**Kick-off: hand-turned rotary table for small milling machines**

Toolrooms and small workshops with bench mills need to index work and mill arcs. We will make a horizontal and vertical rotary table for them: it works lying flat or standing upright. Plan for 1,500 a year.

**Must fit**
- Machine tables with 12 mm slots. It must line up with a slot in both positions and be held by ordinary strap clamps.
- T-nuts for 12 mm slots to ISO 299, to hold the work.
- Morse 2 shanks in the centre, including tanged ones that reach 75 mm below the mouth, with the table lying flat.

**Size and mass**
- Work face at least 100 mm across, and no more than 85 mm above the machine table when flat.
- Within 250 x 160 mm in plan when flat, controls included in every position.
- Upright, work 140 mm across must turn clear of the machine table.
- No more than 10 kg, so that one person can lift it.

**Loads and use**
- Carries 100 kg flat, and 50 kg upright acting at the work face.
- Feeds an arc against 10 N m of cutting torque under the full flat load, with at most 50 N of hand force. The cut must not drive the feed back.
- Locks at any angle against 25 N m, with at most 100 N on any one control.
- Angles can be read to 30 seconds of arc.
- The operator can also turn the table freely by hand to a new position, without winding it there.

**Environment**
Coolant and chips, with daily oiling by the operator. Wear must be adjustable with hand tools.

Processes and suppliers are open.

The designer's answer:

**What the brief loads, and where**

A 100 kg load is about 1,000 N. It may sit near the edge of the face, so the support has to be wide. Upright, 500 N at the face tries to tip the table off its support. Feeding loads the gear with the cut and with friction. Locking is a separate path, so the gear need not hold 25 N m.

**Choices that set the layout**

| Question | Taken | Weighed | Why it loses |
|---|---|---|---|
| Carrying the table | Flat seat under the rim, drawn down by one tapered roller bearing | Two tapered bearings side by side | With centres 12 mm apart, any give in them is magnified about 110/12 = 9 times across the face |
| Fine feed | 72 teeth, module 1: 5° a turn | 90 teeth | A 92 mm wheel with the same 4 mm room leaves a seat under 5 mm wide |
| Free turning | Worm in an eccentric sleeve | Worm on a slide | Two guide faces, a gib and a feed screw for 2.7 mm of travel; the sleeve needs one bore |
| Wheel teeth | Straight helical, hard steel | Throated bronze | A full throat over the 10 mm face needs 2.9 mm of withdrawal before any clearance |
| Locking | Two rim clamps | One | Holds about 14 N m |

**A low table that still clears the tang**

The face is 76 mm above the base, so a 75 mm tanged shank clears the machine table by 1 mm. The table is 110 mm across. Its seat is at 49 mm height and runs from the 82 mm gear cavity almost to the rim. A load on the face up to 54 mm from the axis falls inside the seat's edge.

Upright, the journal steadies the spindle 45 mm or less below the face. Keeping the seat shut takes 500 N x 45/54 = 417 N, so the nut is set to about 500 N of preload.

The Morse socket is a hardened sleeve, because centres would score soft iron. Only its 26 mm head is pressed, in the solid platter. Its tail stands clear, so the press fit cannot swell the spindle under the bearing.

**Feeding with 50 N**

Seat friction is (1,000 + 500) N x 0.1 x 48 mm = 7.2 N m. With the cut, the wheel carries 17.2 N m, or 17.2 / 0.036 = 478 N at its pitch circle. Tooth, thrust and journal friction give the worm an effective lever of about 2.4 mm. The handwheel rim then needs 478 x 2.4/34 = 34 N.

The worm's lead angle is atan(1/14) = 4.1°, below the 5.7° friction angle at a coefficient of 0.1, so at that friction the cut cannot drive it.

The dial has 150 divisions of 2 minutes. A 12-part vernier reads them to 10 seconds.

**Backing out without striking the machine table**

The worm's bore is 3.5 mm off the sleeve's centre. A 45° swing moves it 2 x 3.5 x sin 22.5° = 2.7 mm. The teeth overlap by 2 mm, which leaves 0.7 mm clear.

The 68 mm handwheel is only 1 mm above the machine table. A swing that started at top centre would drop it by 1 mm, so the swing lies evenly about top centre and ends level. Upright, the handwheel reaches 43 + 2.7 + 34 = 79.7 mm below the axis. That sets the centre height at 81.5 mm.

A screw from the front, against a stud in the sleeve, sets the mesh and takes up wear. A cone-pointed lock screw holds either position and draws the sleeve's flange against the body.

The worm overhangs its journal by 24 mm. A far-end bearing would have to swing in step with the sleeve. Under about 150 N the 11 mm neck bends roughly 0.005 mm, and the 478 N thrust, 7 mm off the axis, adds 0.006 mm; both are small beside the backlash.

**Clamps that work across the T-slots**

Each clamp's toe presses the lip below a groove in the table's rim against the body's seat. 100 N at 30 mm gives 3 N m, or about 2.4 kN in an M6 bolt. The toe gets 6/13 of that, 1.1 kN. Two clamps hold on four faces: 4 x 0.1 x 1,100 N x 54 mm = 24 N m. The preloaded seat's own drag adds 2.4 N m, which makes about 26 N m.

The toe is 23 mm long and the T-slot head 19 mm wide. The slot floor is level with the groove, so a toe over a slot keeps its full support. This makes the slots 18 mm deep, where ISO 299 asks for 20.

**Pieces and how they are made**

| Piece | Material | Process, and what it asks |
|---|---|---|
| Body | Cast iron | Sand cast, milled, ground; 1° draft, 2.5 mm stock |
| Table | Cast iron | Cast, turned, slotted, engraved, ground; slots open to the rim |
| Taper sleeve | 16MnCr5 | Turned, case-hardened, ground |
| Worm wheel | 31CrMoV9 | Turned, hobbed, nitrided; free run-out for the hob |
| Worm shaft | 41CrAlMo7 | Turned, nitrided, journals ground; thread reliefs |
| Eccentric sleeve | Ductile iron | Turned, bored off centre; it is also the shaft's bearing |
| Thrust spacers | Bronze CuSn12 | Turned, faced to thickness |
| Table nut, retaining plate, end washer | 11SMnPb30 | Turned, blackened |
| Collar, vernier ring, dial, handwheel | 11SMnPb30 | Turned, plated; scales engraved |
| Clamp bolts and handles, lever pin, lock screw | 42CrMo4 | Turned; thread reliefs on all but the lever pin |
| Clamp shoes | C45 | Milled from square bar; open steps |
| Pointer | S235 | Laser cut, zinc plated |
| Slot keys | C45 | Milled from square bar, counterbored, blackened |

Bought parts are the 32906 bearing, O-ring, ball oilers, key, pins, ball, shims, shaft nuts and screws. Sand casting and turning suit 1,500 a year; suppliers have yet to confirm it.

**Assembly, with the wheel in before the worm**

1. Press the bearing cup into the body.
2. Press the taper sleeve and oilers into the table, and screw on the wheel.
3. Lower the table onto its seat. From below, fit the bearing cone, sealed plate and nut; set the preload and lock the nut.
4. Fit the oiler, studs, worm shaft, spacers and nuts to the eccentric sleeve.
5. Slide this unit in, swung out by 45°. Fit the retaining, stop and lock screws, and set the mesh.
6. Add the collar, lever, vernier, key, handwheel with dial, and end washer.
7. Fit the clamps, choosing shims for the handle angle, then the pointer. Screw the two slot keys into the foot's keyway.

**Check against the brief**

| Target | Verdict |
|---|---|
| 12 mm slots, both positions | Met: keyways alone would line nothing up, so two 12 mm keys stand 5 mm out of them, each held by an M5 screw. Base and foot both have tapped holes for them. The keys are delivered in the foot, so that the table stands flat on a bench, and the operator moves them to the base for work lying flat |
| Strap clamps | Flat, met: pockets 23 mm high. Upright, to be tested: straps have only the foot's short ledge, with 10 mm of room under a clamp shoe. Their place, and their hold against 500 N x 14 mm = 7 N m of tipping, must be worked out before release |
| ISO 299 T-nuts | Met: 12 mm throat, 19 x 8 mm head room for the nut's 18 x 7 mm head; the whole nut is 14 mm high. Slot depth is 2 mm under the standard |
| Tanged Morse 2 | Met by 1 mm at nominal size; each 0.01 mm on the taper's bore moves the shank 0.2 mm, so the bore must be gauged after pressing |
| Face 100 mm or more; height 85 mm or less | Met: 110 and 76 mm |
| 250 x 160 mm | Met: 219 x 150 mm with the clamp handle at its widest and the keys in the foot, without a crank grip |
| 140 mm work upright | Met: 81.5 mm centre height |
| 10 kg | About 8 kg estimated; to be weighed |
| 100 kg and 50 kg | To be tested; the upright load relies on the nut's preload, to be worked out again with the bearing, not the looser journal, taking the load |
| 10 N m feed at 50 N | 34 N calculated; to be tested |
| No back-driving | To be tested in grease |
| 25 N m lock at 100 N | 26 N m calculated; to be tested, as it rests on friction. At a coefficient of 0.095 nothing is left over, so the clamp handles must be longer |
| Read to 30 seconds | Met: 10 seconds. Indexing accuracy is to be measured |
| Free turning | The teeth clear by 0.7 mm; the seat's drag, about 2.4 N m empty and 7.2 N m under full load, is to be tested by hand |
| Coolant and chips | To be tested: seat and O-ring close the table's side, but the worm sleeve has only its close fit and needs a seal. Daily oiling, met: ball oilers feed seat, teeth, bearing and worm shaft |
| Wear adjustable | Mesh, end play and preload, met: mesh screw, shaft nuts and table nut. Plain journals, not met: they can't be adjusted, and need adjustable bushes unless the buyer accepts replacing worn parts |

**Weak spots**

- The straight wheel meets the worm at points. Both are nitrided for that, but cutting hard with the clamps slack will wear them. Every fed arc is cut that way, so contact pressure and life at 478 N must be worked out before release.
- The 0.06 mm backlash and the worm's 0.04 mm end play make 0.1/36 rad, about 10 minutes at the table, so angles must be approached from one side.
- The eccentric sleeve is only 1.5 mm thick under the lock screw's groove. The shaft is relieved there, so a small dent will not bind it; the dent's depth is still to be worked out.
- The clamp shoes rock a little on their heels.

design.py (build123d, millimetres) builds the pieces and their assembly, and ends with product, the parts list, where each made piece names the folder of its shop programs. Its other words: bodies: what moves as one, the first standing still; joins: how the copies of a body hold; joints: a tree, each at 0 in the pose drawn; after: joints that move first; holds_by: the pair that keeps a setting, or hand, or load; stops: copies that meet at the end of a range; couples: gears, screws, belts and cables; order: each copy with the way it comes from, and how far; show: about six seconds of the product at work; comes_out: pulls right out; carries: the load of its use; yearly: how many are made in a year; spec: the ratings, loads, sizes and flows of such a product; turn: leaves its place by turning. Part 1 of 2:

FILE: design.py
"""Horizontal and vertical rotary table, 110 mm, 72:1, with a worm that swings out of mesh."""
from math import acos, atan, cos, degrees, pi, radians, sin, tan

from build123d import *


EDGE, LEAD_IN, LEAD_IN_SLOPE = 0.5, 1, tan(radians(30))
PITCH = {3: 0.5, 4: 0.7, 5: 0.8, 6: 1, 12: 1, 30: 1.5}  # of the metric threads used
RUN_OUT = 2  # pitches of core hole under a blind thread
TICK_DEPTH, TICK_WIDTH = 0.25, 0.3

# Worm gear
MODULE, TEETH, PRESSURE_ANGLE, BACKLASH = 1, 72, 14, 0.06  # at this angle two or three teeth always share the load
HOB_ANGLE = 14.5  # set over to the lead angle, this standard hob gives the wheel the worm's base pitch
WORM_PITCH_D, WORM_HALF, WHEEL_FACE = 14, 12, 10
LEAD, LEAD_ANGLE = pi * MODULE, degrees(atan(MODULE / WORM_PITCH_D))
WORM_D, WORM_ROOT_D = WORM_PITCH_D + 2 * MODULE, WORM_PITCH_D - 2.5 * MODULE
WORM_ROOT_GAP = LEAD / 2 - 2.5 * MODULE * tan(radians(PRESSURE_ANGLE))
WHEEL_D = MODULE * (TEETH + 2)
WORM_Y, WORM_Z = -(MODULE * TEETH + WORM_PITCH_D) / 2, 35
THROW, SWING = 3.5, 45  # half of the swing lies each side of top centre, so the worm backs out level
THROW_UP, THROW_IN = THROW * cos(radians(SWING / 2)), THROW * sin(radians(SWING / 2))
SLEEVE_Y, SLEEVE_Z = WORM_Y - THROW_IN, WORM_Z - THROW_UP

# Body
HALF_WIDTH, CENTRE_HEIGHT, CORNER_Y, DECK_Z, SEAT_Z = 58.5, 81.5, 42, 47.5, 49
BACK_Y, BACK_HALF = 63.5, 40
FOOT_TOP, FOOT_THICK, RELIEF_R, FOOT_CHAMFER = 63, 15, 73.5, 1
BOSS_FACE, BOSS_TOP, BOSS_R, RAMP_AT, RAMP_ANGLE = 75, 51.5, 19.5, 53, 8
DRAFT, STOCK, CAST_R, PAD_R = 1, 2.5, 3, 2
POCKET_Z, POCKET_H = 27, 23
FOOT_POCKET_X, FOOT_POCKET_W, FOOT_POCKET_DEPTH = 7, 69, 18
BACK_POCKET_W, BACK_POCKET_DEPTH = 50, 14
KEYWAY_W, KEYWAY_DEPTH = 12, 3  # for 12 mm locating keys
KEY_SCREW_Y, KEY_THREAD = (-52, 42), 8
FOOT_KEY_Z, SLOT_KEY_H = (9, 54), 8  # below and above the foot's pocket; the upper hole runs through the wall
SLOT_KEY_HOLE_D, SLOT_KEY_HEAD_D, SLOT_KEY_HEAD_DEPTH = 5.5, 9.5, 5.5
CAVITY_D, CAVITY_Z, HUB_D, HUB_Z, WELL_D, WELL_Z = 82, 25.5, 56, 40, 52, 39
CAGE_ROOM_D, CAGE_ROOM_Z, RECESS_D, RECESS_Z, RECESS_LEAD_IN = 42, 31, 50, 19, 4
SLEEVE_BORE_DEPTH, WORM_ROOM_D, WORM_ROOM_DEPTH = 58, 25, 90

# Table
TABLE_D, TABLE_TOP, TABLE_UNDER, TABLE_ANGLE = 110, 76, SEAT_Z, -38
GROOVE_D, GROOVE_Z, GROOVE_W = 102, 58, 4
SLOTS, SLOT_END_R, SLOT_CHAMFER = 3, 33, 0.7
SLOT_W, SLOT_HEAD_W, SLOT_HEAD_H = 12, 19, 8  # ISO 299 T-slot 12, but only as deep as the rim groove
RING_RADII, RING_W = (23, 34, 45), 2
TABLE_TICKS = [(a, 6 if a % 10 == 0 else 4.5 if a % 5 == 0 else 3) for a in range(360)]
OILER_D, OILER_Z, OILER_ANGLE = 6, 67.5, -60
OILWAY_D, OUTLET_D, SEAT_OIL_R, SPINDLE_OIL_R, SPINDLE_OIL_ANGLE = 4, 3, 48, 22.5, 60
OILWAYS = {OILER_ANGLE: (SEAT_OIL_R, MODULE * TEETH / 2), SPINDLE_OIL_ANGLE: (SPINDLE_OIL_R,)}  # each oiler's outlets
MORSE_D, MORSE_TAPER, SOCKET_L = 17.78, 0.05, 66  # Morse 2 socket
SOCKET_HEAD_D, SOCKET_CHAMFER = 24, 0.7
SOCKET_HEAD_L, SOCKET_TAIL_D, SPINDLE_BORE = 26, 20.5, 21  # only the head is pressed, in the solid platter
PRESS, PRESS_BAND = 0.035, 0.013  # H6/p6: the head at its largest, and the band of head and bore

# Spindle and wheel: one bearing draws the table down on the body's seat, and a plain journal steadies it
SPINDLE_D, BEARING_D, BEARING_W, CUP_W = 30, 47, 12, 9  # ISO 355 tapered roller bearing 32906
CONE_SEAT_D, CUP_SEAT_D = SPINDLE_D - 0.01, BEARING_D - 0.02  # g5, so that the nut slides the cone, and N7
SPINDLE_END, NUT_D, NUT_H, NUT_LEAF, NUT_SLIT = 3, 46, 9, 2.5, 1
NUT_HOLE_R, NUT_PIN_D, NUT_PIN_DEPTH, NUT_PIN_ANGLES = 19, 4, 4, (-60, 60)
PLATE_D, PLATE_H, PLATE_Z = RECESS_D - 0.4, 5, SPINDLE_END + NUT_H
SEAL_CORD, SEAL_GROOVE_D, SEAL_GROOVE_W = 2, 46.6, 2.65
SEAL_GROOVE = SEAL_GROOVE_D, (PLATE_H - SEAL_GROOVE_W) / 2, (PLATE_H + SEAL_GROOVE_W) / 2
BEARING_Z = PLATE_Z + PLATE_H + BEARING_W
SPINDLE_RELIEF = (27.8, PLATE_Z, PLATE_Z + 3)
SPIGOT_D, JOURNAL_Z, SPIGOT_Z = 36, BEARING_Z + 1, HUB_Z + 1
WHEEL_SEAT_D = SPIGOT_D - 0.01  # g5: centres the wheel, and lets it come off when it is worn
WHEEL_Z = WORM_Z - WHEEL_FACE / 2
WHEEL_H, WHEEL_WEB, WHEEL_HUB_D, WHEEL_CUP_D = TABLE_UNDER - WHEEL_Z, TABLE_UNDER - SPIGOT_Z, 66, 58
WHEEL_SCREWS, WHEEL_SCREW_R, WHEEL_SCREW_ANGLE, WHEEL_THREAD = 6, 23.5, 30, 7.5
M4_CLEARANCE, COUNTERBORE_D, COUNTERBORE_DEPTH = 4.5, 8, 4.2

# Drive: stations along the worm shaft, from the table's centre toward the handwheel
PLAY, END_PLAY = 0.03, 0.04
WORM_PHASE = LEAD * (0.25 - TABLE_ANGLE * TEETH / 360 % 1)  # the thread meets the wheel's teeth as the table stands
NECK_D, THRUST_D, THRUST_AT, JOURNAL_D, SPACER_D, SPACER_H = 11, 18, 18, 12, 20, 2
SPACER_BORE, PLATE_BORE = JOURNAL_D + 0.2, SPINDLE_D + 0.2
SLEEVE_D, SLEEVE_AT, SLEEVE_END, NOSE_D = 28, 24, 97, 22
OIL_ROOM, SLEEVE_OILER_D, SLEEVE_OILER_ANGLE, SLEEVE_OILWAY = (11, 44, 81), 4, 70, (2, 13)
SHAFT_RELIEF, SHAFT_NUT_H = (10.6, 98, 99.5), 6
SEAT_D, SEAT_AT, SHAFT_END, END_THREAD = 9, 112, 134, 8
KEY_W, KEY_L, KEY_AT, KEY_DEPTH, HUB_KEY_DEPTH = 3, 8, 118, 1.8, 1.4  # DIN 6885 key
FLANGE_D, COLLAR_D, COLLAR_AT = 38, 36, 82.5
VERNIER_AT, VERNIER_W, VERNIER_BORE, VERNIER_ANGLE = 90, 6, 30, 30
LEVER_AT, LEVER_D, LEVER_L, LEVER_END_R = (COLLAR_AT + VERNIER_AT) / 2, 5, 35, 1.2
LEVER_THREAD, LEVER_DOG_D, LEVER_DOG_L, LEVER_SOCKET = 9, 3, 2, (3.1, 2.5)
DIAL_D, DIAL_AT, DIAL_W, DIAL_BORE, DIAL_ANGLE = 49, 96.4, 22.6, 32, -17
DIAL_LINE, DIAL_SCREW_AT, KNURL_D, KNURL_AT = (48.4, 9.5, 10), 14.3, 50, 17.3
KNURLS, KNURL_SLANT, KNURL_CUT = 100, 30, 0.4
DIAL_DIVISIONS, VERNIER_DIVISIONS = 150, 12  # 2 minutes a division, read to 10 seconds
DIAL_TICKS = [(k * 360 / DIAL_DIVISIONS, 3 if k % 5 else 5) for k in range(DIAL_DIVISIONS)]
VERNIER_STEP = 360 / DIAL_DIVISIONS * (1 - 1 / VERNIER_DIVISIONS)
VERNIER_TICKS = [(VERNIER_ANGLE + k * VERNIER_STEP, -2.5 if k % 6 else -4) for k in range(VERNIER_DIVISIONS + 1)]
HAND_D, HAND_HUB_D, HAND_RIM_AT, HAND_END = 68, 38, 124, 135
HAND_AT, HAND_ROOM_D, GRIP_R, GRIP_THREAD = 97.5, 23, 26, 7
WASHER_D, WASHER_H, WASHER_BORE = 16, 2.5, 5.5

# Sleeve lock and stops
LOCK_AT, LOCK_HEAD_D, LOCK_HEAD_Z, LOCK_TOP, LOCK_PIN_Z, LOCK_PIN_L, LOCK_ANGLE = 60, 9, 55, 64, 60, 22, -59
LOCK_BOSS_D, LOCK_BOSS_Z = 10, 53.5
LOCK_TIP_D, LOCK_FLANK, LOCK_ROOT_GAP = 2, tan(radians(30)), 0.5  # 60 degree cone in a vee groove
ROOT_D, RETAINER_AT, RETAINER_GROOVE_W = 22, 48, 4.6
VEE_AT = LOCK_AT + LOCK_ROOT_GAP * LOCK_FLANK  # the cone bears on one flank, and draws the flange against the housing
LOCK_TIP_Z, LOCK_TIP_L = SLEEVE_Z + ROOT_D / 2 + LOCK_ROOT_GAP, (5 - LOCK_TIP_D) / 2 / LOCK_FLANK
STOP_AT, STOP_Z, STOP_MOUTH_D = 68.5, 19.5, 6.5
STOP_GROOVE_D, STOP_GROOVE_W, STOP_MOUTH_DEPTH, STOP_THREAD = 22, 7, 10, 36
BALL_D, DOG_D, DOG_L, STOP_SCREW_L, RETAINER_L, JAM_L, TIP_GAP = 4, 4, 3, 16, 12, 6, 0.2
PIN_D, PIN_FIT, MESH_STUD_D, MESH_STUD_L, MESH_STUD_PILOT, OFF_STUD_L = 4, 0.02, 5, 10, 3.5, 8
OFF_STUD_ANGLE = 180 + SWING + 2 * degrees(atan(DOG_D / (ROOT_D + 2 * TIP_GAP)))
STUDS = (MESH_STUD_D, MESH_STUD_L, 180, STOP_AT), (PIN_D, OFF_STUD_L, OFF_STUD_ANGLE, RETAINER_AT)

# Table clamps
CLAMP_R, CLAMP_ANGLES, HANDLE_ANGLES, CLAMP_TURN, PAD_D = 61, (-45, 135), (29, 236), 45, 26
SHOE_L, SHOE_H, SHOE_IN, SHOE_OUT = 23, 13.7, -5.5, 6.5
SHOE_TOE, HEEL_W, HEEL_H, SHOE_HOLE_D = -8, 1, 1.5, 6.4
HEEL_SLOT_W, HEEL_SLOT_L, SHOE_Z = 2.5, 30, SEAT_Z - 1  # the slot keeps the shoe from swivelling
HEEL_SLOT_R = CLAMP_R + SHOE_OUT + 0.1 - HEEL_SLOT_W / 2
BOLT_HEAD_D, BOLT_HEAD_H, HANDLE_Z, BOLT_L, CLAMP_THREAD = 10, 11, 6.5, 24, 13
SHIM_T = 0.5  # chosen from 0.1 to 1.0 at assembly to set the angle at which the handle is tight
HANDLE_LIMIT = 104  # degrees from pointing outward, where a slack handle meets the table's rim
SLACK_TURNS = [handle - clamp - HANDLE_LIMIT for handle, clamp in zip(HANDLE_ANGLES, CLAMP_ANGLES)]
BOLT_Z = SHOE_Z + SHOE_H + SHIM_T + PITCH[6] * CLAMP_TURN / 360
HANDLE_L, HANDLE_ROOT_D, HANDLE_END_D, HANDLE_END_R, HANDLE_STUD = 28, 7.5, 9.5, 1.5, 9
RELIEF_W = 1.5

# Pointer
POINTER_X, POINTER_Z, POINTER_T, POINTER_W, POINTER_H = -HALF_WIDTH, 34, 2, 32, 17
TONGUE_W, TONGUE_TOP, POINTER_SCREW_Y, POINTER_SLOT, POINTER_THREAD = 6, 19, 9, (7, 4.5), 8
POINTER_PAD = -18, 39


def polar(r, angle):
    return r * cos(radians(angle)), r * sin(radians(angle))


def radial(r, angle, z):
    """A plane on a round face, looking outward."""
    return Plane((*polar(r, angle), z), z_dir=(*polar(1, angle), 0))


def facing(way, x, y, z):
    return Plane((x, y, z), z_dir=way)


UP, DOWN, LEFT, FRONT = (0, 0, 1), (0, 0, -1), (-1, 0, 0), (0, -1, 0)
WHEEL_HOLES = [polar(WHEEL_SCREW_R, WHEEL_SCREW_ANGLE + k * 360 / WHEEL_SCREWS) for k in range(WHEEL_SCREWS)]
CLAMP_HOLES = [polar(CLAMP_R, angle) for angle in CLAMP_ANGLES]
LEVER_SEAT = facing((1, 0, 0), THROW_UP + NOSE_D / 2, THROW_IN, LEVER_AT)
SLEEVE_OILER = radial(FLANGE_D / 2, SLEEVE_OILER_ANGLE, (BOSS_FACE + COLLAR_AT) / 2)
FOOT_KEY_SEATS = [facing(FRONT, 0, KEYWAY_DEPTH - CENTRE_HEIGHT, z) for z in FOOT_KEY_Z]


def barrel(d, z0, z1, on=Plane.XY, mode=Mode.ADD):
    """A round step of the piece that is being built."""
    with Locations(on.offset((z0 + z1) / 2)):
        Cylinder(d / 2, z1 - z0, mode=mode)


def bore(d, z0, z1, on=Plane.XY):
    barrel(d, z0, z1, on, Mode.SUBTRACT)


def groove(d, z0, z1, on=Plane.XY):
    """Necks the piece down to d."""
    with BuildSketch(on.offset(z0), mode=Mode.PRIVATE) as ring:
        Circle(TABLE_D)
        Circle(d / 2, mode=Mode.SUBTRACT)
    extrude(ring.sketch, z1 - z0, mode=Mode.SUBTRACT)


def relief(m, shoulder):
    """The undercut between a thread and the shoulder above it."""
    return m - 1.5 * PITCH[m], shoulder - RELIEF_W, shoulder


def drilled(d, depth, on):
    """A blind hole that ends in the drill's point."""
    bore(d, -depth, 0, on)
    with Locations(on.offset(-depth)):
        Cone(0, d / 2, 0.3 * d, align=(Align.CENTER, Align.CENTER, Align.MAX), mode=Mode.SUBTRACT)


def tapped(m, depth, on):
    """A blind tapped hole with its core hole."""
    bore(m, -depth, 0, on)
    bore(m - PITCH[m], -depth - RUN_OUT * PITCH[m], 0, on)


def lead_in(d, on, depth=LEAD_IN):
    """Widens the mouth of a bore."""
    with Locations(on):
        Cone(d / 2, d / 2 + depth * LEAD_IN_SLOPE, depth, align=(Align.CENTER, Align.CENTER, Align.MAX), mode=Mode.SUBTRACT)


def rims(*places):
    """The round edges at these (diameter, height) places."""
    return [e for e in edges().filter_by(GeomType.CIRCLE)
            if any(abs(2 * e.radius - d) + abs(e.arc_center.Z - z) < 0.001 for d, z in places)]


def engrave(d, z, ticks):
    """Scale lines, each (angle, length), that start at the edge z."""
    with BuildSketch(Plane.XY.offset(z), mode=Mode.PRIVATE) as vee:
        with Locations((d / 2, 0)):
            Polygon((-TICK_DEPTH, 0), (TICK_DEPTH, -TICK_WIDTH), (TICK_DEPTH, TICK_WIDTH), align=None)
    add([Rot(Z=angle) * Solid.extrude(vee.sketch.face(), (0, 0, length)) for angle, length in ticks], mode=Mode.SUBTRACT)


def raised_pad(d):
    """A round pad on the deck, as cast."""
    with BuildPart() as pad:
        barrel(d + 6, DECK_Z - 1, DECK_Z)
        with BuildSketch(Plane.XY.offset(DECK_Z)):
            Circle(d / 2)
        extrude(amount=SEAT_Z + STOCK - DECK_Z, taper=2 * DRAFT)
        fillet(rims((d, DECK_Z)), PAD_R)
    return pad.part


def body_casting():
    """The body as moulded, with draft and machining stock, before its cores are taken out."""
    front, boss_end = -CENTRE_HEIGHT - STOCK - 1, -BOSS_FACE - STOCK - 1
    rim_seat, clamp_pad = raised_pad(TABLE_D), raised_pad(PAD_D)
    with BuildPart() as casting:
        with BuildSketch(Plane.XY.offset(-STOCK)) as plan:
            Polygon((-HALF_WIDTH, front), (HALF_WIDTH, front), (HALF_WIDTH, CORNER_Y), (BACK_HALF, BACK_Y),
                    (-BACK_HALF, BACK_Y), (-HALF_WIDTH, CORNER_Y), align=None)
            fillet(plan.vertices().sort_by(Axis.Y)[2:], 2 * CAST_R)
        block = extrude(amount=FOOT_TOP + 2 * STOCK, taper=DRAFT)
        # Deck behind the foot, with the table's rim seat and the clamp pads
        with BuildSketch(Plane.XY.offset(DECK_Z)):
            with Locations((0, FOOT_THICK)):
                Rectangle(2 * CENTRE_HEIGHT, 2 * CENTRE_HEIGHT)
            Circle(RELIEF_R)
        extrude(amount=FOOT_TOP, mode=Mode.SUBTRACT)
        draft([f for f in faces() if DECK_Z + 1 < f.center().Z < FOOT_TOP], Plane.XY.offset(FOOT_TOP), 2 * DRAFT)
        deck = edges().filter_by_position(Axis.Z, DECK_Z - 0.1, DECK_Z + 0.1)
        fillet(deck.filter_by_position(Axis.Y, front, -TABLE_D / 2), CAST_R)
        add(rim_seat)
        with Locations(CLAMP_HOLES):
            add(clamp_pad)
        add(block, mode=Mode.INTERSECT)
        # Pointer pad
        with BuildSketch(Plane.XY.offset(-STOCK)):
            with Locations((POINTER_X - STOCK - 0.5, POINTER_PAD[0])):
                Rectangle(2 * STOCK + 1, POINTER_PAD[1] - POINTER_PAD[0], align=Align.MIN)
        extrude(amount=DECK_Z + STOCK, taper=DRAFT)
        # Worm housing
        with BuildPart():
            with BuildSketch(Plane.YZ.offset(boss_end)) as housing:
                with Locations((front, -STOCK)):
                    Trapezoid(WORM_Y + BOSS_R - front, BOSS_TOP + STOCK, 90 - DRAFT, align=Align.MIN)
                fillet(housing.vertices().group_by(Axis.Y)[-1].sort_by(Axis.X)[-1], BOSS_R)
            extrude(amount=BOSS_FACE)
            split(bisect_by=facing((cos(radians(DRAFT)), 0, -sin(radians(DRAFT))), boss_end, 0, -STOCK))
            split(bisect_by=facing((-sin(radians(RAMP_ANGLE)), 0, -cos(radians(RAMP_ANGLE))), -RAMP_AT, 0, BOSS_TOP))
        fillet(edges().filter_by_position(Axis.X, -HALF_WIDTH - 0.1, 1 - HALF_WIDTH)
               .filter_by(lambda e: WORM_Y < e.center().Y < 0 < e.center().Z < DECK_Z - 1), PAD_R)
        with BuildSketch(facing(UP, -LOCK_AT, SLEEVE_Y, LOCK_BOSS_Z)):
            Circle(LOCK_BOSS_D / 2)
        extrude(amount=-CAST_R, taper=-45)
        # Mouth of the gear cavity
        with BuildSketch(Plane.XY.offset(SEAT_Z + STOCK)):
            Circle(CAVITY_D / 2 - STOCK)
        extrude(amount=HUB_Z - SEAT_Z, taper=3 * DRAFT, mode=Mode.SUBTRACT)
        fillet(edges(Select.LAST).sort_by(Axis.Z)[0], CAST_R)
    return casting.part


def pocket_cores(reach=5):
    """The cored pockets for strap clamps, in the foot and the back wall, running on by reach outside."""
    with BuildPart() as cores:
        with Locations((FOOT_POCKET_X, FOOT_POCKET_DEPTH - CENTRE_HEIGHT, POCKET_Z)):
            Box(FOOT_POCKET_W, FOOT_POCKET_DEPTH + reach, POCKET_H, align=(Align.CENTER, Align.MAX, Align.CENTER))
        with Locations((0, BACK_Y - BACK_POCKET_DEPTH, POCKET_Z)):
            Box(BACK_POCKET_W, BACK_POCKET_DEPTH + reach, POCKET_H, align=(Align.CENTER, Align.MIN, Align.CENTER))
        fillet(edges().filter_by_position(Axis.Y, 1 - CENTRE_HEIGHT - reach, BACK_Y + reach - 1), CAST_R)
    return cores.part


def make_body():
    casting, pockets = body_casting(), pocket_cores()
    with BuildPart() as body:
        add(casting)
        # Base, foot, foot ledge and housing face
        with Locations((-BOSS_FACE, -CENTRE_HEIGHT)):
            Box(2 * BOSS_FACE, 2 * CENTRE_HEIGHT, FOOT_TOP, align=Align.MIN, mode=Mode.INTERSECT)
        foot = faces().sort_by(Axis.Y)[0].edges()
        chamfer([foot.sort_by(Axis.Z)[-1], foot.sort_by(Axis.X)[0]], FOOT_CHAMFER)
        add(pockets, mode=Mode.SUBTRACT)
        with Locations((0, -CENTRE_HEIGHT)):
            Box(KEYWAY_W, 2 * KEYWAY_DEPTH, 2 * FOOT_TOP, mode=Mode.SUBTRACT)
        Box(KEYWAY_W, 2 * CENTRE_HEIGHT, 2 * KEYWAY_DEPTH, mode=Mode.SUBTRACT)  # base keyway
        for y in KEY_SCREW_Y:
            tapped(5, KEY_THREAD, facing(DOWN, 0, y, KEYWAY_DEPTH))
        for seat in FOOT_KEY_SEATS:
            tapped(5, KEY_THREAD, seat)
        # Table seat with its oil ring, clamp pads and gear cavity
        bore(TABLE_D + PAD_R, SEAT_Z, FOOT_TOP)
        for x, y in CLAMP_HOLES:
            bore(PAD_D + PAD_R, 0, 2 * STOCK, facing(UP, x, y, SEAT_Z))
            tapped(6, CLAMP_THREAD, facing(UP, x, y, SEAT_Z))
        with BuildSketch(Plane.XY.offset(SHOE_Z)):
            with PolarLocations(HEEL_SLOT_R, 2, CLAMP_ANGLES[0]):
                Rectangle(HEEL_SLOT_W, HEEL_SLOT_L)
        extrude(amount=STOCK, mode=Mode.SUBTRACT)
        with Locations((0, 0, SEAT_Z)):
            Torus(SEAT_OIL_R, RING_W / 2, mode=Mode.SUBTRACT)
        bore(CAVITY_D, CAVITY_Z, SEAT_Z)
        # Hub: oil runs from the well on top, down a groove in the journal's bore, to the bearing
        barrel(HUB_D, CAVITY_Z, HUB_Z)
        bore(WELL_D, WELL_Z, HUB_Z)
        bore(SPIGOT_D, 0, HUB_Z)
        bore(CAGE_ROOM_D, 0, CAGE_ROOM_Z)
        bore(CUP_SEAT_D, 0, BEARING_Z)
        bore(RECESS_D, 0, RECESS_Z)
        lead_in(SPIGOT_D, facing(UP, 0, 0, WELL_Z))
        lead_in(CUP_SEAT_D, facing(DOWN, 0, 0, RECESS_Z))
        lead_in(RECESS_D, facing(DOWN, 0, 0, 0), RECESS_LEAD_IN)
        bore(OILWAY_D, CAGE_ROOM_Z, HUB_Z, facing(UP, 0, SPIGOT_D / 2, 0))
        # Sleeve bore with its lock, retaining and stop screws
        housing = facing(LEFT, -BOSS_FACE, SLEEVE_Y, SLEEVE_Z)
        bore(SLEEVE_D, -SLEEVE_BORE_DEPTH, 0, housing)
        lead_in(SLEEVE_D, housing)
        drilled(WORM_ROOM_D, WORM_ROOM_DEPTH, housing)
        bore(5, SLEEVE_Z, LOCK_BOSS_Z, facing(UP, -LOCK_AT, SLEEVE_Y, 0))
        bore(6, 0, SLEEVE_Z, facing(UP, -RETAINER_AT, SLEEVE_Y, 0))
        stop = facing(FRONT, -STOP_AT, -CENTRE_HEIGHT, STOP_Z)
        bore(STOP_MOUTH_D, -STOP_MOUTH_DEPTH, 0, stop)
        tapped(6, STOP_THREAD, stop)
        # Pointer pad
        with BuildSketch(Plane.YZ.offset(POINTER_X)):
            with Locations((POINTER_PAD[0] - PAD_R, 0)):
                Rectangle(BACK_Y, FOOT_TOP, align=Align.MIN)
        extrude(amount=-2 * STOCK, mode=Mode.SUBTRACT)
        for side in (-1, 1):
            tapped(4, POINTER_THREAD, facing(LEFT, POINTER_X, side * POINTER_SCREW_Y, POINTER_Z))
    return body.part


def make_table():
    with BuildPart() as table:
        barrel(TABLE_D, TABLE_UNDER, TABLE_TOP)
        barrel(WHEEL_SEAT_D, SPIGOT_Z, TABLE_UNDER)
        barrel(SPIGOT_D - PLAY, JOURNAL_Z, SPIGOT_Z)
        barrel(CONE_SEAT_D, PLATE_Z, JOURNAL_Z)
        barrel(SPINDLE_D, SPINDLE_END, PLATE_Z)  # M30 x 1.5
        groove(GROOVE_D, GROOVE_Z, GROOVE_Z + GROOVE_W)
        groove(*SPINDLE_RELIEF)
        bore(SPINDLE_BORE, SPINDLE_END, TABLE_TOP)
        bore(SOCKET_HEAD_D, TABLE_TOP - SOCKET_HEAD_L, TABLE_TOP)
        chamfer(rims((TABLE_D, TABLE_TOP), (TABLE_D, TABLE_UNDER), (SPIGOT_D - PLAY, JOURNAL_Z)), EDGE)
        chamfer(rims((SOCKET_HEAD_D, TABLE_TOP)), SOCKET_CHAMFER)
        chamfer(rims((SPINDLE_D, SPINDLE_END)), 2 * EDGE)
        # Centring rings and T-slots
        with Locations((0, 0, TABLE_TOP)):
            for r in RING_RADII:
                Torus(r, RING_W / 2, mode=Mode.SUBTRACT)
        for width, z, height, taper in ((SLOT_W, GROOVE_Z, TABLE_TOP - GROOVE_Z, 0), (SLOT_HEAD_W, GROOVE_Z, SLOT_HEAD_H, 0),
                                        (SLOT_W, TABLE_TOP - SLOT_CHAMFER, 2 * SLOT_CHAMFER, -45)):
            with BuildSketch(Plane.XY.offset(z)):
                with PolarLocations(TABLE_D / 2, SLOTS):
                    SlotCenterToCenter(TABLE_D - 2 * SLOT_END_R, width)
            extrude(amount=height, taper=taper, mode=Mode.SUBTRACT)
        # One oiler feeds the seat and the wheel's teeth, the other the journal and the bearing
        for angle, outlets in OILWAYS.items():
            oiler = radial(TABLE_D / 2, angle, OILER_Z)
            drilled(OILER_D - PIN_FIT, OILER_D + 1, oiler)
            drilled(OILWAY_D, TABLE_D / 2 - min(outlets) + 3, oiler)
            for r in outlets:
                drilled(OUTLET_D, OILER_Z - TABLE_UNDER, facing(DOWN, *polar(r, angle), TABLE_UNDER))
        for x, y in WHEEL_HOLES:
            tapped(4, WHEEL_THREAD, facing(DOWN, x, y, TABLE_UNDER))
        engrave(TABLE_D, TABLE_UNDER, TABLE_TICKS)
    return table.part


def make_taper_sleeve():
    with BuildPart() as sleeve:
        barrel(SOCKET_TAIL_D, -SOCKET_L, -SOCKET_HEAD_L)
        barrel(SOCKET_HEAD_D + PRESS, -SOCKET_HEAD_L, 0)
        Cone((MORSE_D - MORSE_TAPER * SOCKET_L) / 2, MORSE_D / 2, SOCKET_L,
             align=(Align.CENTER, Align.CENTER, Align.MAX), mode=Mode.SUBTRACT)
        chamfer(rims((SOCKET_HEAD_D + PRESS, 0), (SOCKET_HEAD_D + PRESS, -SOCKET_HEAD_L), (SOCKET_TAIL_D, -SOCKET_L)), EDGE)
    return sleeve.part


def tooth_gap():
    """The involute gap between two teeth of the wheel, about the x axis."""
    pitch_r, pressure = MODULE * TEETH / 2, radians(PRESSURE_ANGLE)
    flank = []
    for rise in (-1.25, -0.6, 0, 0.6, 1.25):
        r = pitch_r + rise * MODULE
        roll = acos(min(pitch_r * cos(pressure) / r, 1))
        half = (LEAD / 2 + BACKLASH) / 2 / pitch_r + tan(roll) - roll - tan(pressure) + pressure
        flank.append(polar(r, degrees(half)))
    with BuildSketch(mode=Mode.PRIVATE) as gap:
        with BuildLine():
            left, right = Spline(flank), Spline([(x, -y) for x, y in flank])
            Line(left @ 0, right @ 0)
            Line(left @ 1, right @ 1)
        make_face()
    return gap.face()


def make_worm_wheel(teeth=True):
    twist = degrees(WHEEL_FACE * tan(radians(LEAD_ANGLE)) / (MODULE * TEETH / 2))
    sections = [Pos(Z=k * WHEEL_FACE) * Rot(Z=(k - 0.5) * twist) * tooth_gap() for k in (0, 1)]
    with BuildPart() as wheel:
        barrel(WHEEL_D, 0, WHEEL_FACE)
        barrel(WHEEL_HUB_D, WHEEL_FACE, WHEEL_H)
        bore(WHEEL_CUP_D, 0, WHEEL_H - WHEEL_WEB)
        bore(SPIGOT_D, 0, WHEEL_H)
        chamfer(rims((SPIGOT_D, WHEEL_H), (WHEEL_HUB_D, WHEEL_H), (WHEEL_CUP_D, 0)), EDGE)
        with Locations([facing(DOWN, x, y, WHEEL_H - WHEEL_WEB) for x, y in WHEEL_HOLES]):
            CounterBoreHole(M4_CLEARANCE / 2, COUNTERBORE_D / 2, COUNTERBORE_DEPTH)
        with Locations(polar(SPINDLE_OIL_R, SPINDLE_OIL_ANGLE)):
            Hole(M4_CLEARANCE / 2)  # under the spindle's oilway
        if teeth:
            gap = loft(sections, mode=Mode.PRIVATE)
            with PolarLocations(0, TEETH):
                add(gap, mode=Mode.SUBTRACT)
    return wheel.part


def make_worm_shaft(worm=True):
    depth = (WORM_D - WORM_ROOT_D) / 2 + 0.2
    mouth = WORM_ROOT_GAP + 2 * depth * tan(radians(PRESSURE_ANGLE))
    with BuildPart() as shaft:
        barrel(WORM_D, -WORM_HALF, WORM_HALF)
        chamfer(rims((WORM_D, -WORM_HALF)), 2 * EDGE)
        with BuildLine() as turn:
            Helix(LEAD, LEAD, WORM_PITCH_D / 2)
        with BuildSketch(Plane.XZ):
            with Locations((WORM_ROOT_D / 2, 0)):
                Polygon((0, -WORM_ROOT_GAP / 2), (depth, -mouth / 2), (depth, mouth / 2), (0, WORM_ROOT_GAP / 2), align=None)
        thread = sweep(path=turn.line, is_frenet=True, mode=Mode.PRIVATE)
        for k in range(-5, 5) if worm else ():
            add(thread.moved(Pos(Z=WORM_PHASE + k * LEAD)), mode=Mode.SUBTRACT)
        barrel(NECK_D, WORM_HALF, THRUST_AT)
        barrel(THRUST_D, THRUST_AT, SLEEVE_AT - SPACER_H)
        fillet(rims((NECK_D, THRUST_AT)), EDGE)
        barrel(JOURNAL_D - PLAY, SLEEVE_AT - SPACER_H, SHAFT_RELIEF[1])
        with Locations((0, 0, SLEEVE_AT - SPACER_H + EDGE)):
            Torus((JOURNAL_D - PLAY) / 2, EDGE, mode=Mode.SUBTRACT)  # grinding relief
        groove(*OIL_ROOM)
        barrel(*SHAFT_RELIEF)
        barrel(JOURNAL_D, SHAFT_RELIEF[2], SEAT_AT)  # M12 x 1
        barrel(SEAT_D - PLAY, SEAT_AT, SHAFT_END)
        chamfer(rims((SEAT_D - PLAY, SHAFT_END), (JOURNAL_D, SEAT_AT)), 0.3)
        with BuildSketch(Plane.YZ.offset(SEAT_D / 2 - KEY_DEPTH)):
            with Locations((0, KEY_AT)):
                SlotOverall(KEY_L, KEY_W, rotation=90)
        extrude(amount=KEY_W, mode=Mode.SUBTRACT)
        tapped(5, END_THREAD, Plane.XY.offset(SHAFT_END))
    return shaft.part


def make_eccentric_sleeve():
    worm_axis = facing(UP, THROW_UP, THROW_IN, 0)
    with BuildPart() as sleeve:
        barrel(SLEEVE_D - PLAY, SLEEVE_AT, BOSS_FACE)
        barrel(FLANGE_D, BOSS_FACE, COLLAR_AT)
        barrel(NOSE_D - PLAY, COLLAR_AT, SLEEVE_END, worm_axis)
        chamfer(rims((SLEEVE_D - PLAY, SLEEVE_AT), (FLANGE_D, BOSS_FACE), (NOSE_D - PLAY, SLEEVE_END)), EDGE)
        with BuildSketch(Plane.XZ):
            with Locations((ROOT_D / 2, VEE_AT)):
                depth = (SLEEVE_D - ROOT_D) / 2
                root, mouth = LOCK_TIP_D / 2, LOCK_TIP_D / 2 + depth * LOCK_FLANK
                Polygon((0, -root), (depth, -mouth), (depth, mouth), (0, root), align=None)
        revolve(axis=Axis.Z, mode=Mode.SUBTRACT)
        groove(ROOT_D, RETAINER_AT - RETAINER_GROOVE_W / 2, RETAINER_AT + RETAINER_GROOVE_W / 2)
        groove(STOP_GROOVE_D, STOP_AT - STOP_GROOVE_W / 2, STOP_AT + STOP_GROOVE_W / 2, worm_axis)
        bore(JOURNAL_D, SLEEVE_AT, SLEEVE_END, worm_axis)
        chamfer(rims((JOURNAL_D, SLEEVE_AT), (JOURNAL_D, SLEEVE_END)), EDGE)
        drilled(*LEVER_SOCKET, LEVER_SEAT)
        drilled(SLEEVE_OILER_D - PIN_FIT, SLEEVE_OILER_D + 1, SLEEVE_OILER)
        drilled(*SLEEVE_OILWAY, SLEEVE_OILER)
        for d, length, angle, station in STUDS:  # the studs are pressed down to the ends of their holes
            drilled(d - PIN_FIT, length + TIP_GAP, radial(SLEEVE_D / 2, angle, station))
        drilled(MESH_STUD_PILOT, SLEEVE_D / 2, radial(SLEEVE_D / 2, 180, STOP_AT))
    return sleeve.part


def plain_ring(d, hole, height):
    with BuildPart() as ring:
        barrel(d, 0, height)
        bore(hole, 0, height)
        chamfer(rims((d, height)), EDGE)
    return ring.part


def make_thrust_spacer():
    return plain_ring(SPACER_D, SPACER_BORE, SPACER_H)


def make_retaining_plate():
    with BuildPart() as plate:
        barrel(PLATE_D, 0, PLATE_H)
        bore(PLATE_BORE, 0, PLATE_H)
        groove(*SEAL_GROOVE)
        chamfer(rims((PLATE_D, PLATE_H)), EDGE)
    return plate.part


def make_end_washer():
    return plain_ring(WASHER_D, WASHER_BORE, WASHER_H)


def make_table_nut():
    with BuildPart() as nut:
        barrel(NUT_D, 0, NUT_H)
        bore(SPINDLE_D, 0, NUT_H)  # M30 x 1.5
        chamfer(rims((NUT_D, 0), (NUT_D, NUT_H)), EDGE)
        # A screw draws the slit shut and pinches the thread, without loading the bearing
        with Locations((0, 0, NUT_LEAF)):
            Box(NUT_D, 2 * NUT_D, NUT_SLIT, align=(Align.MAX, Align.CENTER, Align.MIN), mode=Mode.SUBTRACT)
        bore(M4_CLEARANCE, 0, NUT_LEAF, facing(UP, -NUT_HOLE_R, 0, 0))
        bore(4, NUT_LEAF, NUT_H, facing(UP, -NUT_HOLE_R, 0, 0))
        for angle in NUT_PIN_ANGLES:  # for a pin spanner
            drilled(NUT_PIN_D, NUT_PIN_DEPTH, facing(DOWN, *polar(NUT_HOLE_R, angle), 0))
    return nut.part


def make_collar():
    width = VERNIER_AT - COLLAR_AT
    with BuildPart() as collar:
        barrel(COLLAR_D, 0, width)
        barrel(VERNIER_BORE - PLAY, width, width + VERNIER_W)
        bore(NOSE_D, 0, width + VERNIER_W)
        chamfer(rims((COLLAR_D, 0), (NOSE_D, 0), (VERNIER_BORE - PLAY, width + VERNIER_W)), EDGE)
        bore(LEVER_D, 0, COLLAR_D, radial(0, 0, LEVER_AT - COLLAR_AT))
        bore(4, 0, COLLAR_D, radial(0, 180, LEVER_AT - COLLAR_AT))  # set screw
    return collar.part


def make_lever_pin():
    """Screws through the collar onto the sleeve's nose, where its dog keys the two together."""
    with BuildPart() as lever:
        barrel(LEVER_D, 0, LEVER_L)
        barrel(LEVER_DOG_D, -LEVER_DOG_L, 0)
        chamfer(rims((LEVER_D, 0)), EDGE)
        fillet(rims((LEVER_D, LEVER_L)), LEVER_END_R)
    return lever.part


def make_vernier_ring():
    with BuildPart() as ring:
        barrel(DIAL_D, 0, VERNIER_W)
        bore(VERNIER_BORE, 0, VERNIER_W)
        chamfer(rims((DIAL_D, 0), (VERNIER_BORE, 0)), EDGE)
        bore(3, 0, DIAL_D, radial(0, 180, VERNIER_W / 2))  # set screw
        engrave(DIAL_D, VERNIER_W, VERNIER_TICKS)
    return ring.part


def make_dial(marked=True):
    with BuildPart() as dial:
        barrel(DIAL_D, 0, KNURL_AT)
        barrel(KNURL_D, KNURL_AT, DIAL_W)
        bore(DIAL_BORE, 0, DIAL_W)
        chamfer(rims((KNURL_D, DIAL_W), (DIAL_BORE, DIAL_W)), EDGE)
        groove(*DIAL_LINE)
        bore(5, 0, DIAL_D, radial(0, 0, DIAL_SCREW_AT))
        if marked:
            engrave(DIAL_D, 0, DIAL_TICKS)
            for hand in (-1, 1):  # diamond knurl
                with Locations((0, 0, (KNURL_AT + DIAL_W) / 2)), PolarLocations(KNURL_D / 2, KNURLS):
                    Box(KNURL_CUT, KNURL_CUT, DIAL_W - KNURL_AT + 2, rotation=(hand * KNURL_SLANT, 0, 45), mode=Mode.SUBTRACT)
    return dial.part


def make_handwheel():
    with BuildPart() as wheel:
        barrel(HAND_D, HAND_RIM_AT, HAND_END)
        barrel(HAND_HUB_D, DIAL_AT + DIAL_W, HAND_RIM_AT)
        barrel(DIAL_BORE - PLAY, HAND_AT, DIAL_AT + DIAL_W)
        bore(HAND_ROOM_D, HAND_AT, SEAT_AT)
        bore(SEAT_D, SEAT_AT, HAND_END)
        fillet(rims((HAND_D, HAND_RIM_AT), (HAND_D, HAND_END)), 2 * EDGE)
        chamfer(rims((DIAL_BORE - PLAY, HAND_AT)), EDGE)
        chamfer(rims((SEAT_D, SEAT_AT)), 0.2)
        with BuildSketch(Plane.XY.offset(SEAT_AT)):
            Rectangle(SEAT_D / 2 + HUB_KEY_DEPTH, KEY_W, align=(Align.MIN, Align.CENTER))
        extrude(amount=HAND_END - SEAT_AT, mode=Mode.SUBTRACT)
        tapped(5, GRIP_THREAD, facing(UP, -GRIP_R, 0, HAND_END))  # takes a loose crank grip
    return wheel.part


def make_lock_screw():
    head, top = LOCK_HEAD_Z - LOCK_TIP_Z, LOCK_TOP - LOCK_TIP_Z
    with BuildPart() as screw:
        Cone(LOCK_TIP_D / 2, 5 / 2, LOCK_TIP_L, align=(Align.CENTER, Align.CENTER, Align.MIN))
        barrel(5, LOCK_TIP_L, head)
        barrel(LOCK_HEAD_D, head, top)
        groove(*relief(5, head))
        chamfer(rims((LOCK_HEAD_D, top)), EDGE)
        bore(PIN_D - PIN_FIT, -LOCK_HEAD_D, LOCK_HEAD_D, radial(0, 0, LOCK_PIN_Z - LOCK_TIP_Z))
    return screw.part


def make_clamp_shoe():
    toe, heel = GROOVE_Z - SHOE_Z, SHOE_OUT - HEEL_W
    with BuildPart() as shoe:
        with BuildSketch(Plane.XZ):
            Polygon((SHOE_OUT, 0), (SHOE_OUT, SHOE_H), (SHOE_TOE, SHOE_H), (SHOE_TOE, toe), (SHOE_IN, toe),
                    (SHOE_IN, HEEL_H), (heel, HEEL_H), (heel, 0), align=None)
        extrude(amount=SHOE_L / 2, both=True)
        Hole(SHOE_HOLE_D / 2)
        chamfer(faces().sort_by(Axis.Z)[-1].outer_wire().edges(), EDGE)
    return shoe.part


def make_clamp_bolt():
    with BuildPart() as bolt:
        barrel(BOLT_HEAD_D, 0, BOLT_HEAD_H)
        barrel(6, -BOLT_L, 0)
        groove(*relief(6, 0))
        chamfer(rims((BOLT_HEAD_D, BOLT_HEAD_H), (6, -BOLT_L)), EDGE)
        bore(6, -BOLT_HEAD_D, BOLT_HEAD_D, radial(0, 0, HANDLE_Z))
    return bolt.part


def make_clamp_handle():
    with BuildPart() as handle:
        Cone(HANDLE_ROOT_D / 2, HANDLE_END_D / 2, HANDLE_L, align=(Align.CENTER, Align.CENTER, Align.MIN))
        fillet(rims((HANDLE_END_D, HANDLE_L)), HANDLE_END_R)
        barrel(6, -HANDLE_STUD, 0)
        groove(*relief(6, 0))
        chamfer(rims((6, -HANDLE_STUD)), EDGE)
    return handle.part


def make_pointer():
    with BuildPart() as pointer:
        with BuildSketch():
            RectangleRounded(POINTER_W, POINTER_H, 1.5)
            half = TONGUE_W / 2
            Polygon((-half, 0), (half, 0), (half, TONGUE_TOP - half), (0, TONGUE_TOP), (-half, TONGUE_TOP - half), align=None)
            with GridLocations(2 * POINTER_SCREW_Y, 0, 2, 1):
                SlotOverall(*POINTER_SLOT, mode=Mode.SUBTRACT)
        extrude(amount=POINTER_T)
    return pointer.part


def make_slot_key():
    """Lines the table up with a machine slot, from the keyway of the foot or of the base."""
    with BuildPart() as key:
        Box(KEYWAY_W, KEYWAY_W, SLOT_KEY_H, align=(Align.CENTER, Align.CENTER, Align.MIN))
        chamfer(faces().sort_by(Axis.Z)[-1].edges(), EDGE)
        bore(SLOT_KEY_HOLE_D, 0, SLOT_KEY_H)
        bore(SLOT_KEY_HEAD_D, SLOT_KEY_H - SLOT_KEY_HEAD_DEPTH, SLOT_KEY_H)
    return key.part


# Bought parts

def make_bearing_cup():
    with BuildPart() as cup:
        barrel(BEARING_D, 0, CUP_W)
        Cone(20.5, 22.5, CUP_W, align=(Align.CENTER, Align.CENTER, Align.MIN), mode=Mode.SUBTRACT)
    return cup.part


def make_bearing_cone():
    with BuildPart() as cone:
        with BuildSketch(Plane.XZ):  # the inner ring with its rollers
            Polygon((SPINDLE_D / 2, 0), (17, 0), (17, 0.9), (20.69, 0.9), (22.49, CUP_W), (19, CUP_W + 1), (19, BEARING_W),
                    (SPINDLE_D / 2, BEARING_W), align=None)
        revolve(axis=Axis.Z)
        chamfer(rims((SPINDLE_D, BEARING_W)), EDGE)
    return cone.part


def hex_socket(flats, top, depth):
    with BuildSketch(Plane.XY.offset(top), mode=Mode.PRIVATE) as socket:
        RegularPolygon(flats / 2, 6, major_radius=False)
    extrude(socket.sketch, -depth, mode=Mode.SUBTRACT)


def make_cap_screw(m, length, head_d):
    with BuildPart() as screw:
        barrel(head_d, 0, m)
        barrel(m, -length, 0)
        chamfer(rims((head_d, m), (m, -length)), m / 10)
        hex_socket(m - 1, m, 0.55 * m)
    return screw.part


def make_set_screw(m, length, dog=False):
    with BuildPart() as screw:
        barrel(m, -length, 0)
        if dog:
            groove(DOG_D, -length, DOG_L - length)
        else:
            chamfer(rims((m, -length)), m / 10)
        hex_socket(m / 2, 0, 0.6 * m)
    return screw.part


def make_button_screw():
    with BuildPart() as screw:
        barrel(7.6, 0, 2.2)
        fillet(rims((7.6, 2.2)), 1.9)
        barrel(4, -8, 0)
        hex_socket(2.5, 2.2, 1.3)
    return screw.part


def make_shaft_nut():
    with BuildPart() as nut:
        with BuildSketch():
            RegularPolygon(9, 6, major_radius=False)
        extrude(amount=SHAFT_NUT_H)
        Hole(JOURNAL_D / 2)
    return nut.part


def make_dowel(d, length):
    with BuildPart() as pin:
        barrel(d, 0, length)
        chamfer(rims((d, 0), (d, length)), d / 10)
    return pin.part


def make_shim():
    with BuildPart() as shim:
        barrel(BOLT_HEAD_D, 0, SHIM_T)
        bore(6.1, 0, SHIM_T)
    return shim.part


def make_key():
    with BuildPart() as key:
        with BuildSketch(Plane.YZ):
            SlotOverall(KEY_L, KEY_W, rotation=90)
        extrude(amount=KEY_W)
    return key.part


def make_ball():
    with BuildPart() as ball:
        Sphere(BALL_D / 2)
    return ball.part


def make_oiler(d):
    with BuildPart() as oiler:
        barrel(d, -d, 0)
        bore(d / 2, -d / 6, 0)
        with Locations((0, 0, -d / 4)):
            Sphere(d / 4)
    return oiler.part


def make_seal():
    with BuildPart() as seal:
        Torus((RECESS_D - SEAL_CORD) / 2, SEAL_CORD / 2)
    return seal.part


def on_drive(station, y=WORM_Y, z=WORM_Z):
    """A place on the worm's axis: z runs toward the handwheel, x up."""
    return Plane((-station, y, z), x_dir=UP, z_dir=LEFT).location


def in_stop_hole(y):
    return facing(FRONT, -STOP_AT, y, STOP_Z).location

if __name__ == "__main__":
    turned, eccentric, dial_place = Rot(Z=TABLE_ANGLE), on_drive(0, SLEEVE_Y, SLEEVE_Z), on_drive(DIAL_AT) * Rot(Z=DIAL_ANGLE)
    bearing = Pos(Z=BEARING_Z) * Rot(X=180)
    studs = [eccentric * radial(SLEEVE_D / 2 - TIP_GAP - length, angle, at).location for _, length, angle, at in STUDS]
    bolts = [Pos(x, y, BOLT_Z) * Rot(Z=angle) for (x, y), angle in zip(CLAMP_HOLES, HANDLE_ANGLES)]
    lock = Pos(-LOCK_AT, SLEEVE_Y) * Rot(Z=LOCK_ANGLE)
    pointer_place = Plane((POINTER_X, 0, POINTER_Z), x_dir=FRONT, z_dir=LEFT).location
    clamps = [Rot(Z=angle) * Pos(CLAMP_R, 0, SHOE_Z) for angle in CLAMP_ANGLES]
    retainer = facing(DOWN, -RETAINER_AT, SLEEVE_Y, SLEEVE_Z - ROOT_D / 2 - TIP_GAP - RETAINER_L).location
    stop_y = SLEEVE_Y - MESH_STUD_D / 2 - STOP_SCREW_L
    ball_y = stop_y - (BALL_D**2 - 3**2) ** 0.5 / 2  # the ball sits in the stop screw's socket
    wheel_screw_z = TABLE_UNDER - WHEEL_WEB + COUNTERBORE_DEPTH
    oiler, wheel_screw = make_oiler(OILER_D), make_cap_screw(4, 10, 7)
    spacer, shaft_nut, shim, jam_screw = make_thrust_spacer(), make_shaft_nut(), make_shim(), make_set_screw(6, JAM_L)
    shoe, bolt, handle, pointer_screw = make_clamp_shoe(), make_clamp_bolt(), make_clamp_handle(), make_button_screw()
    slot_key, slot_key_screw = make_slot_key(), make_cap_screw(5, 8, 8.5)
    assembly = Compound(children=[
        Location() * make_body(),  # Body-1
        turned * make_table(),  # Table-1
        Pos(Z=TABLE_TOP) * make_taper_sleeve(),  # Taper sleeve-1
        *[turned * radial(TABLE_D / 2 - 0.1, angle, OILER_Z).location * oiler for angle in OILWAYS],  # Oiler
        turned * Pos(Z=WHEEL_Z) * make_worm_wheel(),  # Worm wheel-1
        *[turned * Pos(x, y, wheel_screw_z) * Rot(X=180) * wheel_screw for x, y in WHEEL_HOLES],  # Wheel screw
        bearing * make_bearing_cup(),  # Bearing cup-1
        bearing * make_bearing_cone(),  # Bearing cone-1
        Pos(Z=PLATE_Z) * make_retaining_plate(),  # Retaining plate-1
        Pos(Z=PLATE_Z + PLATE_H / 2) * make_seal(),  # Spindle seal-1
        Pos(Z=SPINDLE_END) * make_table_nut(),  # Table nut-1
        Pos(-NUT_HOLE_R, 0, SPINDLE_END) * Rot(X=180) * make_button_screw(),  # Nut screw-1
        eccentric * make_eccentric_sleeve(),  # Eccentric sleeve-1
        eccentric * SLEEVE_OILER.offset(-0.1).location * make_oiler(SLEEVE_OILER_D),  # Sleeve oiler-1
        studs[0] * make_dowel(MESH_STUD_D, MESH_STUD_L),  # Mesh stud-1
        studs[1] * make_dowel(PIN_D, OFF_STUD_L),  # Release stud-1
        on_drive(0) * make_worm_shaft(),  # Worm shaft-1
        *[on_drive(at) * spacer for at in (SLEEVE_AT - SPACER_H, SLEEVE_END + END_PLAY)],  # Thrust spacer
        *[on_drive(SLEEVE_END + END_PLAY + SPACER_H + k * SHAFT_NUT_H) * shaft_nut for k in (0, 1)],  # Shaft nut
        on_drive(COLLAR_AT) * make_collar(),  # Collar-1
        on_drive(LEVER_AT) * radial((NOSE_D - PLAY) / 2, 0, 0).location * make_lever_pin(),  # Lever pin-1
        on_drive(LEVER_AT) * radial((NOSE_D - PLAY) / 2 + 6, 180, 0).location * make_set_screw(4, 6),  # Collar screw-1
        on_drive(VERNIER_AT) * make_vernier_ring(),  # Vernier ring-1
        on_drive(VERNIER_AT) * radial((VERNIER_BORE - PLAY) / 2 + 8, 180, VERNIER_W / 2).location * make_set_screw(3, 8),  # Vernier screw-1
        on_drive(KEY_AT) * Pos(X=SEAT_D / 2 - KEY_DEPTH) * make_key(),  # Key-1
        on_drive(0) * make_handwheel(),  # Handwheel-1
        dial_place * make_dial(),  # Dial-1
        dial_place * radial((DIAL_BORE - PLAY) / 2 + 6, 0, DIAL_SCREW_AT).location * make_set_screw(5, 6),  # Dial screw-1
        on_drive(HAND_END) * make_end_washer(),  # End washer-1
        on_drive(HAND_END + WASHER_H) * make_cap_screw(5, 10, 8.5),  # End screw-1
        lock * Pos(Z=LOCK_TIP_Z) * make_lock_screw(),  # Lock screw-1
        lock * radial(-LOCK_PIN_L / 2, 0, LOCK_PIN_Z).location * make_dowel(PIN_D, LOCK_PIN_L),  # Cross pin-1
        retainer * make_set_screw(6, RETAINER_L, dog=True),  # Retaining screw-1
        in_stop_hole(stop_y) * make_set_screw(6, STOP_SCREW_L, dog=True),  # Stop screw-1
        in_stop_hole(ball_y) * make_ball(),  # Stop ball-1
        in_stop_hole(ball_y - BALL_D / 2 - JAM_L) * jam_screw,  # Jam screw-1
        retainer * Pos(Z=JAM_L) * jam_screw,  # Jam screw-2
        *[place * shoe for place in clamps],  # Clamp shoe
        *[place * Pos(Z=SHOE_H) * shim for place in clamps],  # Clamp shim
        *[place * bolt for place in bolts],  # Clamp bolt
        *[place * radial(BOLT_HEAD_D / 2, 0, HANDLE_Z).location * handle for place in bolts],  # Clamp handle
        pointer_place * make_pointer(),  # Pointer-1
        *[pointer_place * Pos(side * POINTER_SCREW_Y, 0, POINTER_T) * pointer_screw for side in (-1, 1)],  # Pointer screw
        *[seat.location * slot_key for seat in FOOT_KEY_SEATS],  # Slot key
        *[seat.offset(SLOT_KEY_H - SLOT_KEY_HEAD_DEPTH).location * slot_key_screw for seat in FOOT_KEY_SEATS],  # Slot key screw
    ])

IRON, STEEL, BRONZE = "cast iron", "free-cutting steel 11SMnPb30", "bronze CuSn12"
CASE_STEEL, TOUGH_STEEL, DUCTILE_IRON = "case-hardening steel 16MnCr5", "alloy steel 42CrMo4", "ductile iron"
WHEEL_STEEL, WORM_STEEL = "nitriding steel 31CrMoV9", "nitriding steel 41CrAlMo7"


def made(name, material, finish, *threads):
    entry = {"folder": name.lower().replace(" ", "_"), "material": material, "finish": finish}
    return {name: entry | ({"threads": threads} if threads else {})}


def thread(male, m, start, end):
    return {"male": male, "d": m, "pitch": PITCH[m], "from": start, "to": end}


def dog_screw(length, grams):
    return {"bought": f"dog point set screw ISO 4028 M6x{length}", "material": "steel", "finish": "blackened steel",
            "grams": grams, "threads": [thread(True, 6, (0, 0, 0), (0, 0, DOG_L - length))]}


def put(way, travel, *copies):
    return {"put": copies, "from": way, "travel": travel}


def several(name, count=2):
    return [f"{name}-{k + 1}" for k in range(count)]


BEARING = {"bought": "tapered roller bearing 32906, 30 x 47 x 12", "material": "bearing steel 100Cr6", "finish": "steel"}
SLEEVE_AXIS = {"at": (-LOCK_AT, SLEEVE_Y, SLEEVE_Z), "axis": (1, 0, 0)}

product = {
    "name": "Horizontal and vertical rotary table, 110 mm",
    "yearly": 1500,
    "pieces": {
        **made("Body", IRON, "black paint",  # the base, foot, ledge and seats are bare and bright
               thread(False, 5, (-LOCK_AT, SLEEVE_Y, LOCK_BOSS_Z), (-LOCK_AT, SLEEVE_Y, SLEEVE_Z + SLEEVE_D / 2)),
               *[thread(False, 6, (x, y, SEAT_Z), (x, y, SEAT_Z - CLAMP_THREAD)) for x, y in CLAMP_HOLES]),
        **made("Table", IRON, "steel", thread(True, SPINDLE_D, (0, 0, SPINDLE_END), (0, 0, SPINDLE_RELIEF[1]))),
        **made("Taper sleeve", CASE_STEEL, "steel"),
        **made("Worm wheel", WHEEL_STEEL, "steel"),  # runs in extreme-pressure grease
        **made("Retaining plate", STEEL, "blackened steel"),
        **made("Table nut", STEEL, "blackened steel", thread(False, SPINDLE_D, (0, 0, 0), (0, 0, NUT_H))),
        **made("Eccentric sleeve", DUCTILE_IRON, "chrome"),  # the worm shaft's plain bearing; plated on its flange only
        **made("Worm shaft", WORM_STEEL, "steel"),
        **made("Thrust spacer", BRONZE, "bronze"),
        **made("Collar", STEEL, "chrome",
               thread(False, LEVER_D, (COLLAR_D / 2, 0, LEVER_AT - COLLAR_AT), (NOSE_D / 2, 0, LEVER_AT - COLLAR_AT))),
        **made("Lever pin", TOUGH_STEEL, "chrome", thread(True, LEVER_D, (0, 0, 0), (0, 0, LEVER_THREAD))),
        **made("Vernier ring", STEEL, "chrome"),
        **made("Dial", STEEL, "chrome"),
        **made("Handwheel", STEEL, "chrome"),
        **made("End washer", STEEL, "blackened steel"),
        **made("Lock screw", TOUGH_STEEL, "blackened steel",
               thread(True, 5, (0, 0, LOCK_TIP_L), (0, 0, LOCK_HEAD_Z - LOCK_TIP_Z - RELIEF_W))),
        **made("Clamp shoe", "steel C45", "chrome"),
        **made("Clamp bolt", TOUGH_STEEL, "chrome", thread(True, 6, (0, 0, -RELIEF_W), (0, 0, -BOLT_L)),
               thread(False, 6, (BOLT_HEAD_D / 2, 0, HANDLE_Z), (-BOLT_HEAD_D / 2, 0, HANDLE_Z))),
        **made("Clamp handle", TOUGH_STEEL, "chrome", thread(True, 6, (0, 0, -RELIEF_W), (0, 0, -HANDLE_STUD))),
        **made("Pointer", "mild steel S235", "zinc steel"),
        **made("Slot key", "steel C45", "blackened steel"),
        "Bearing cup": BEARING | {"grams": 25},
        "Bearing cone": BEARING | {"grams": 47},
        "Oiler": {"bought": "press-in ball oiler 6 x 6", "material": "brass", "finish": "brass", "grams": 1},
        "Sleeve oiler": {"bought": "press-in ball oiler 4 x 4", "material": "brass", "finish": "brass", "grams": 0.3},
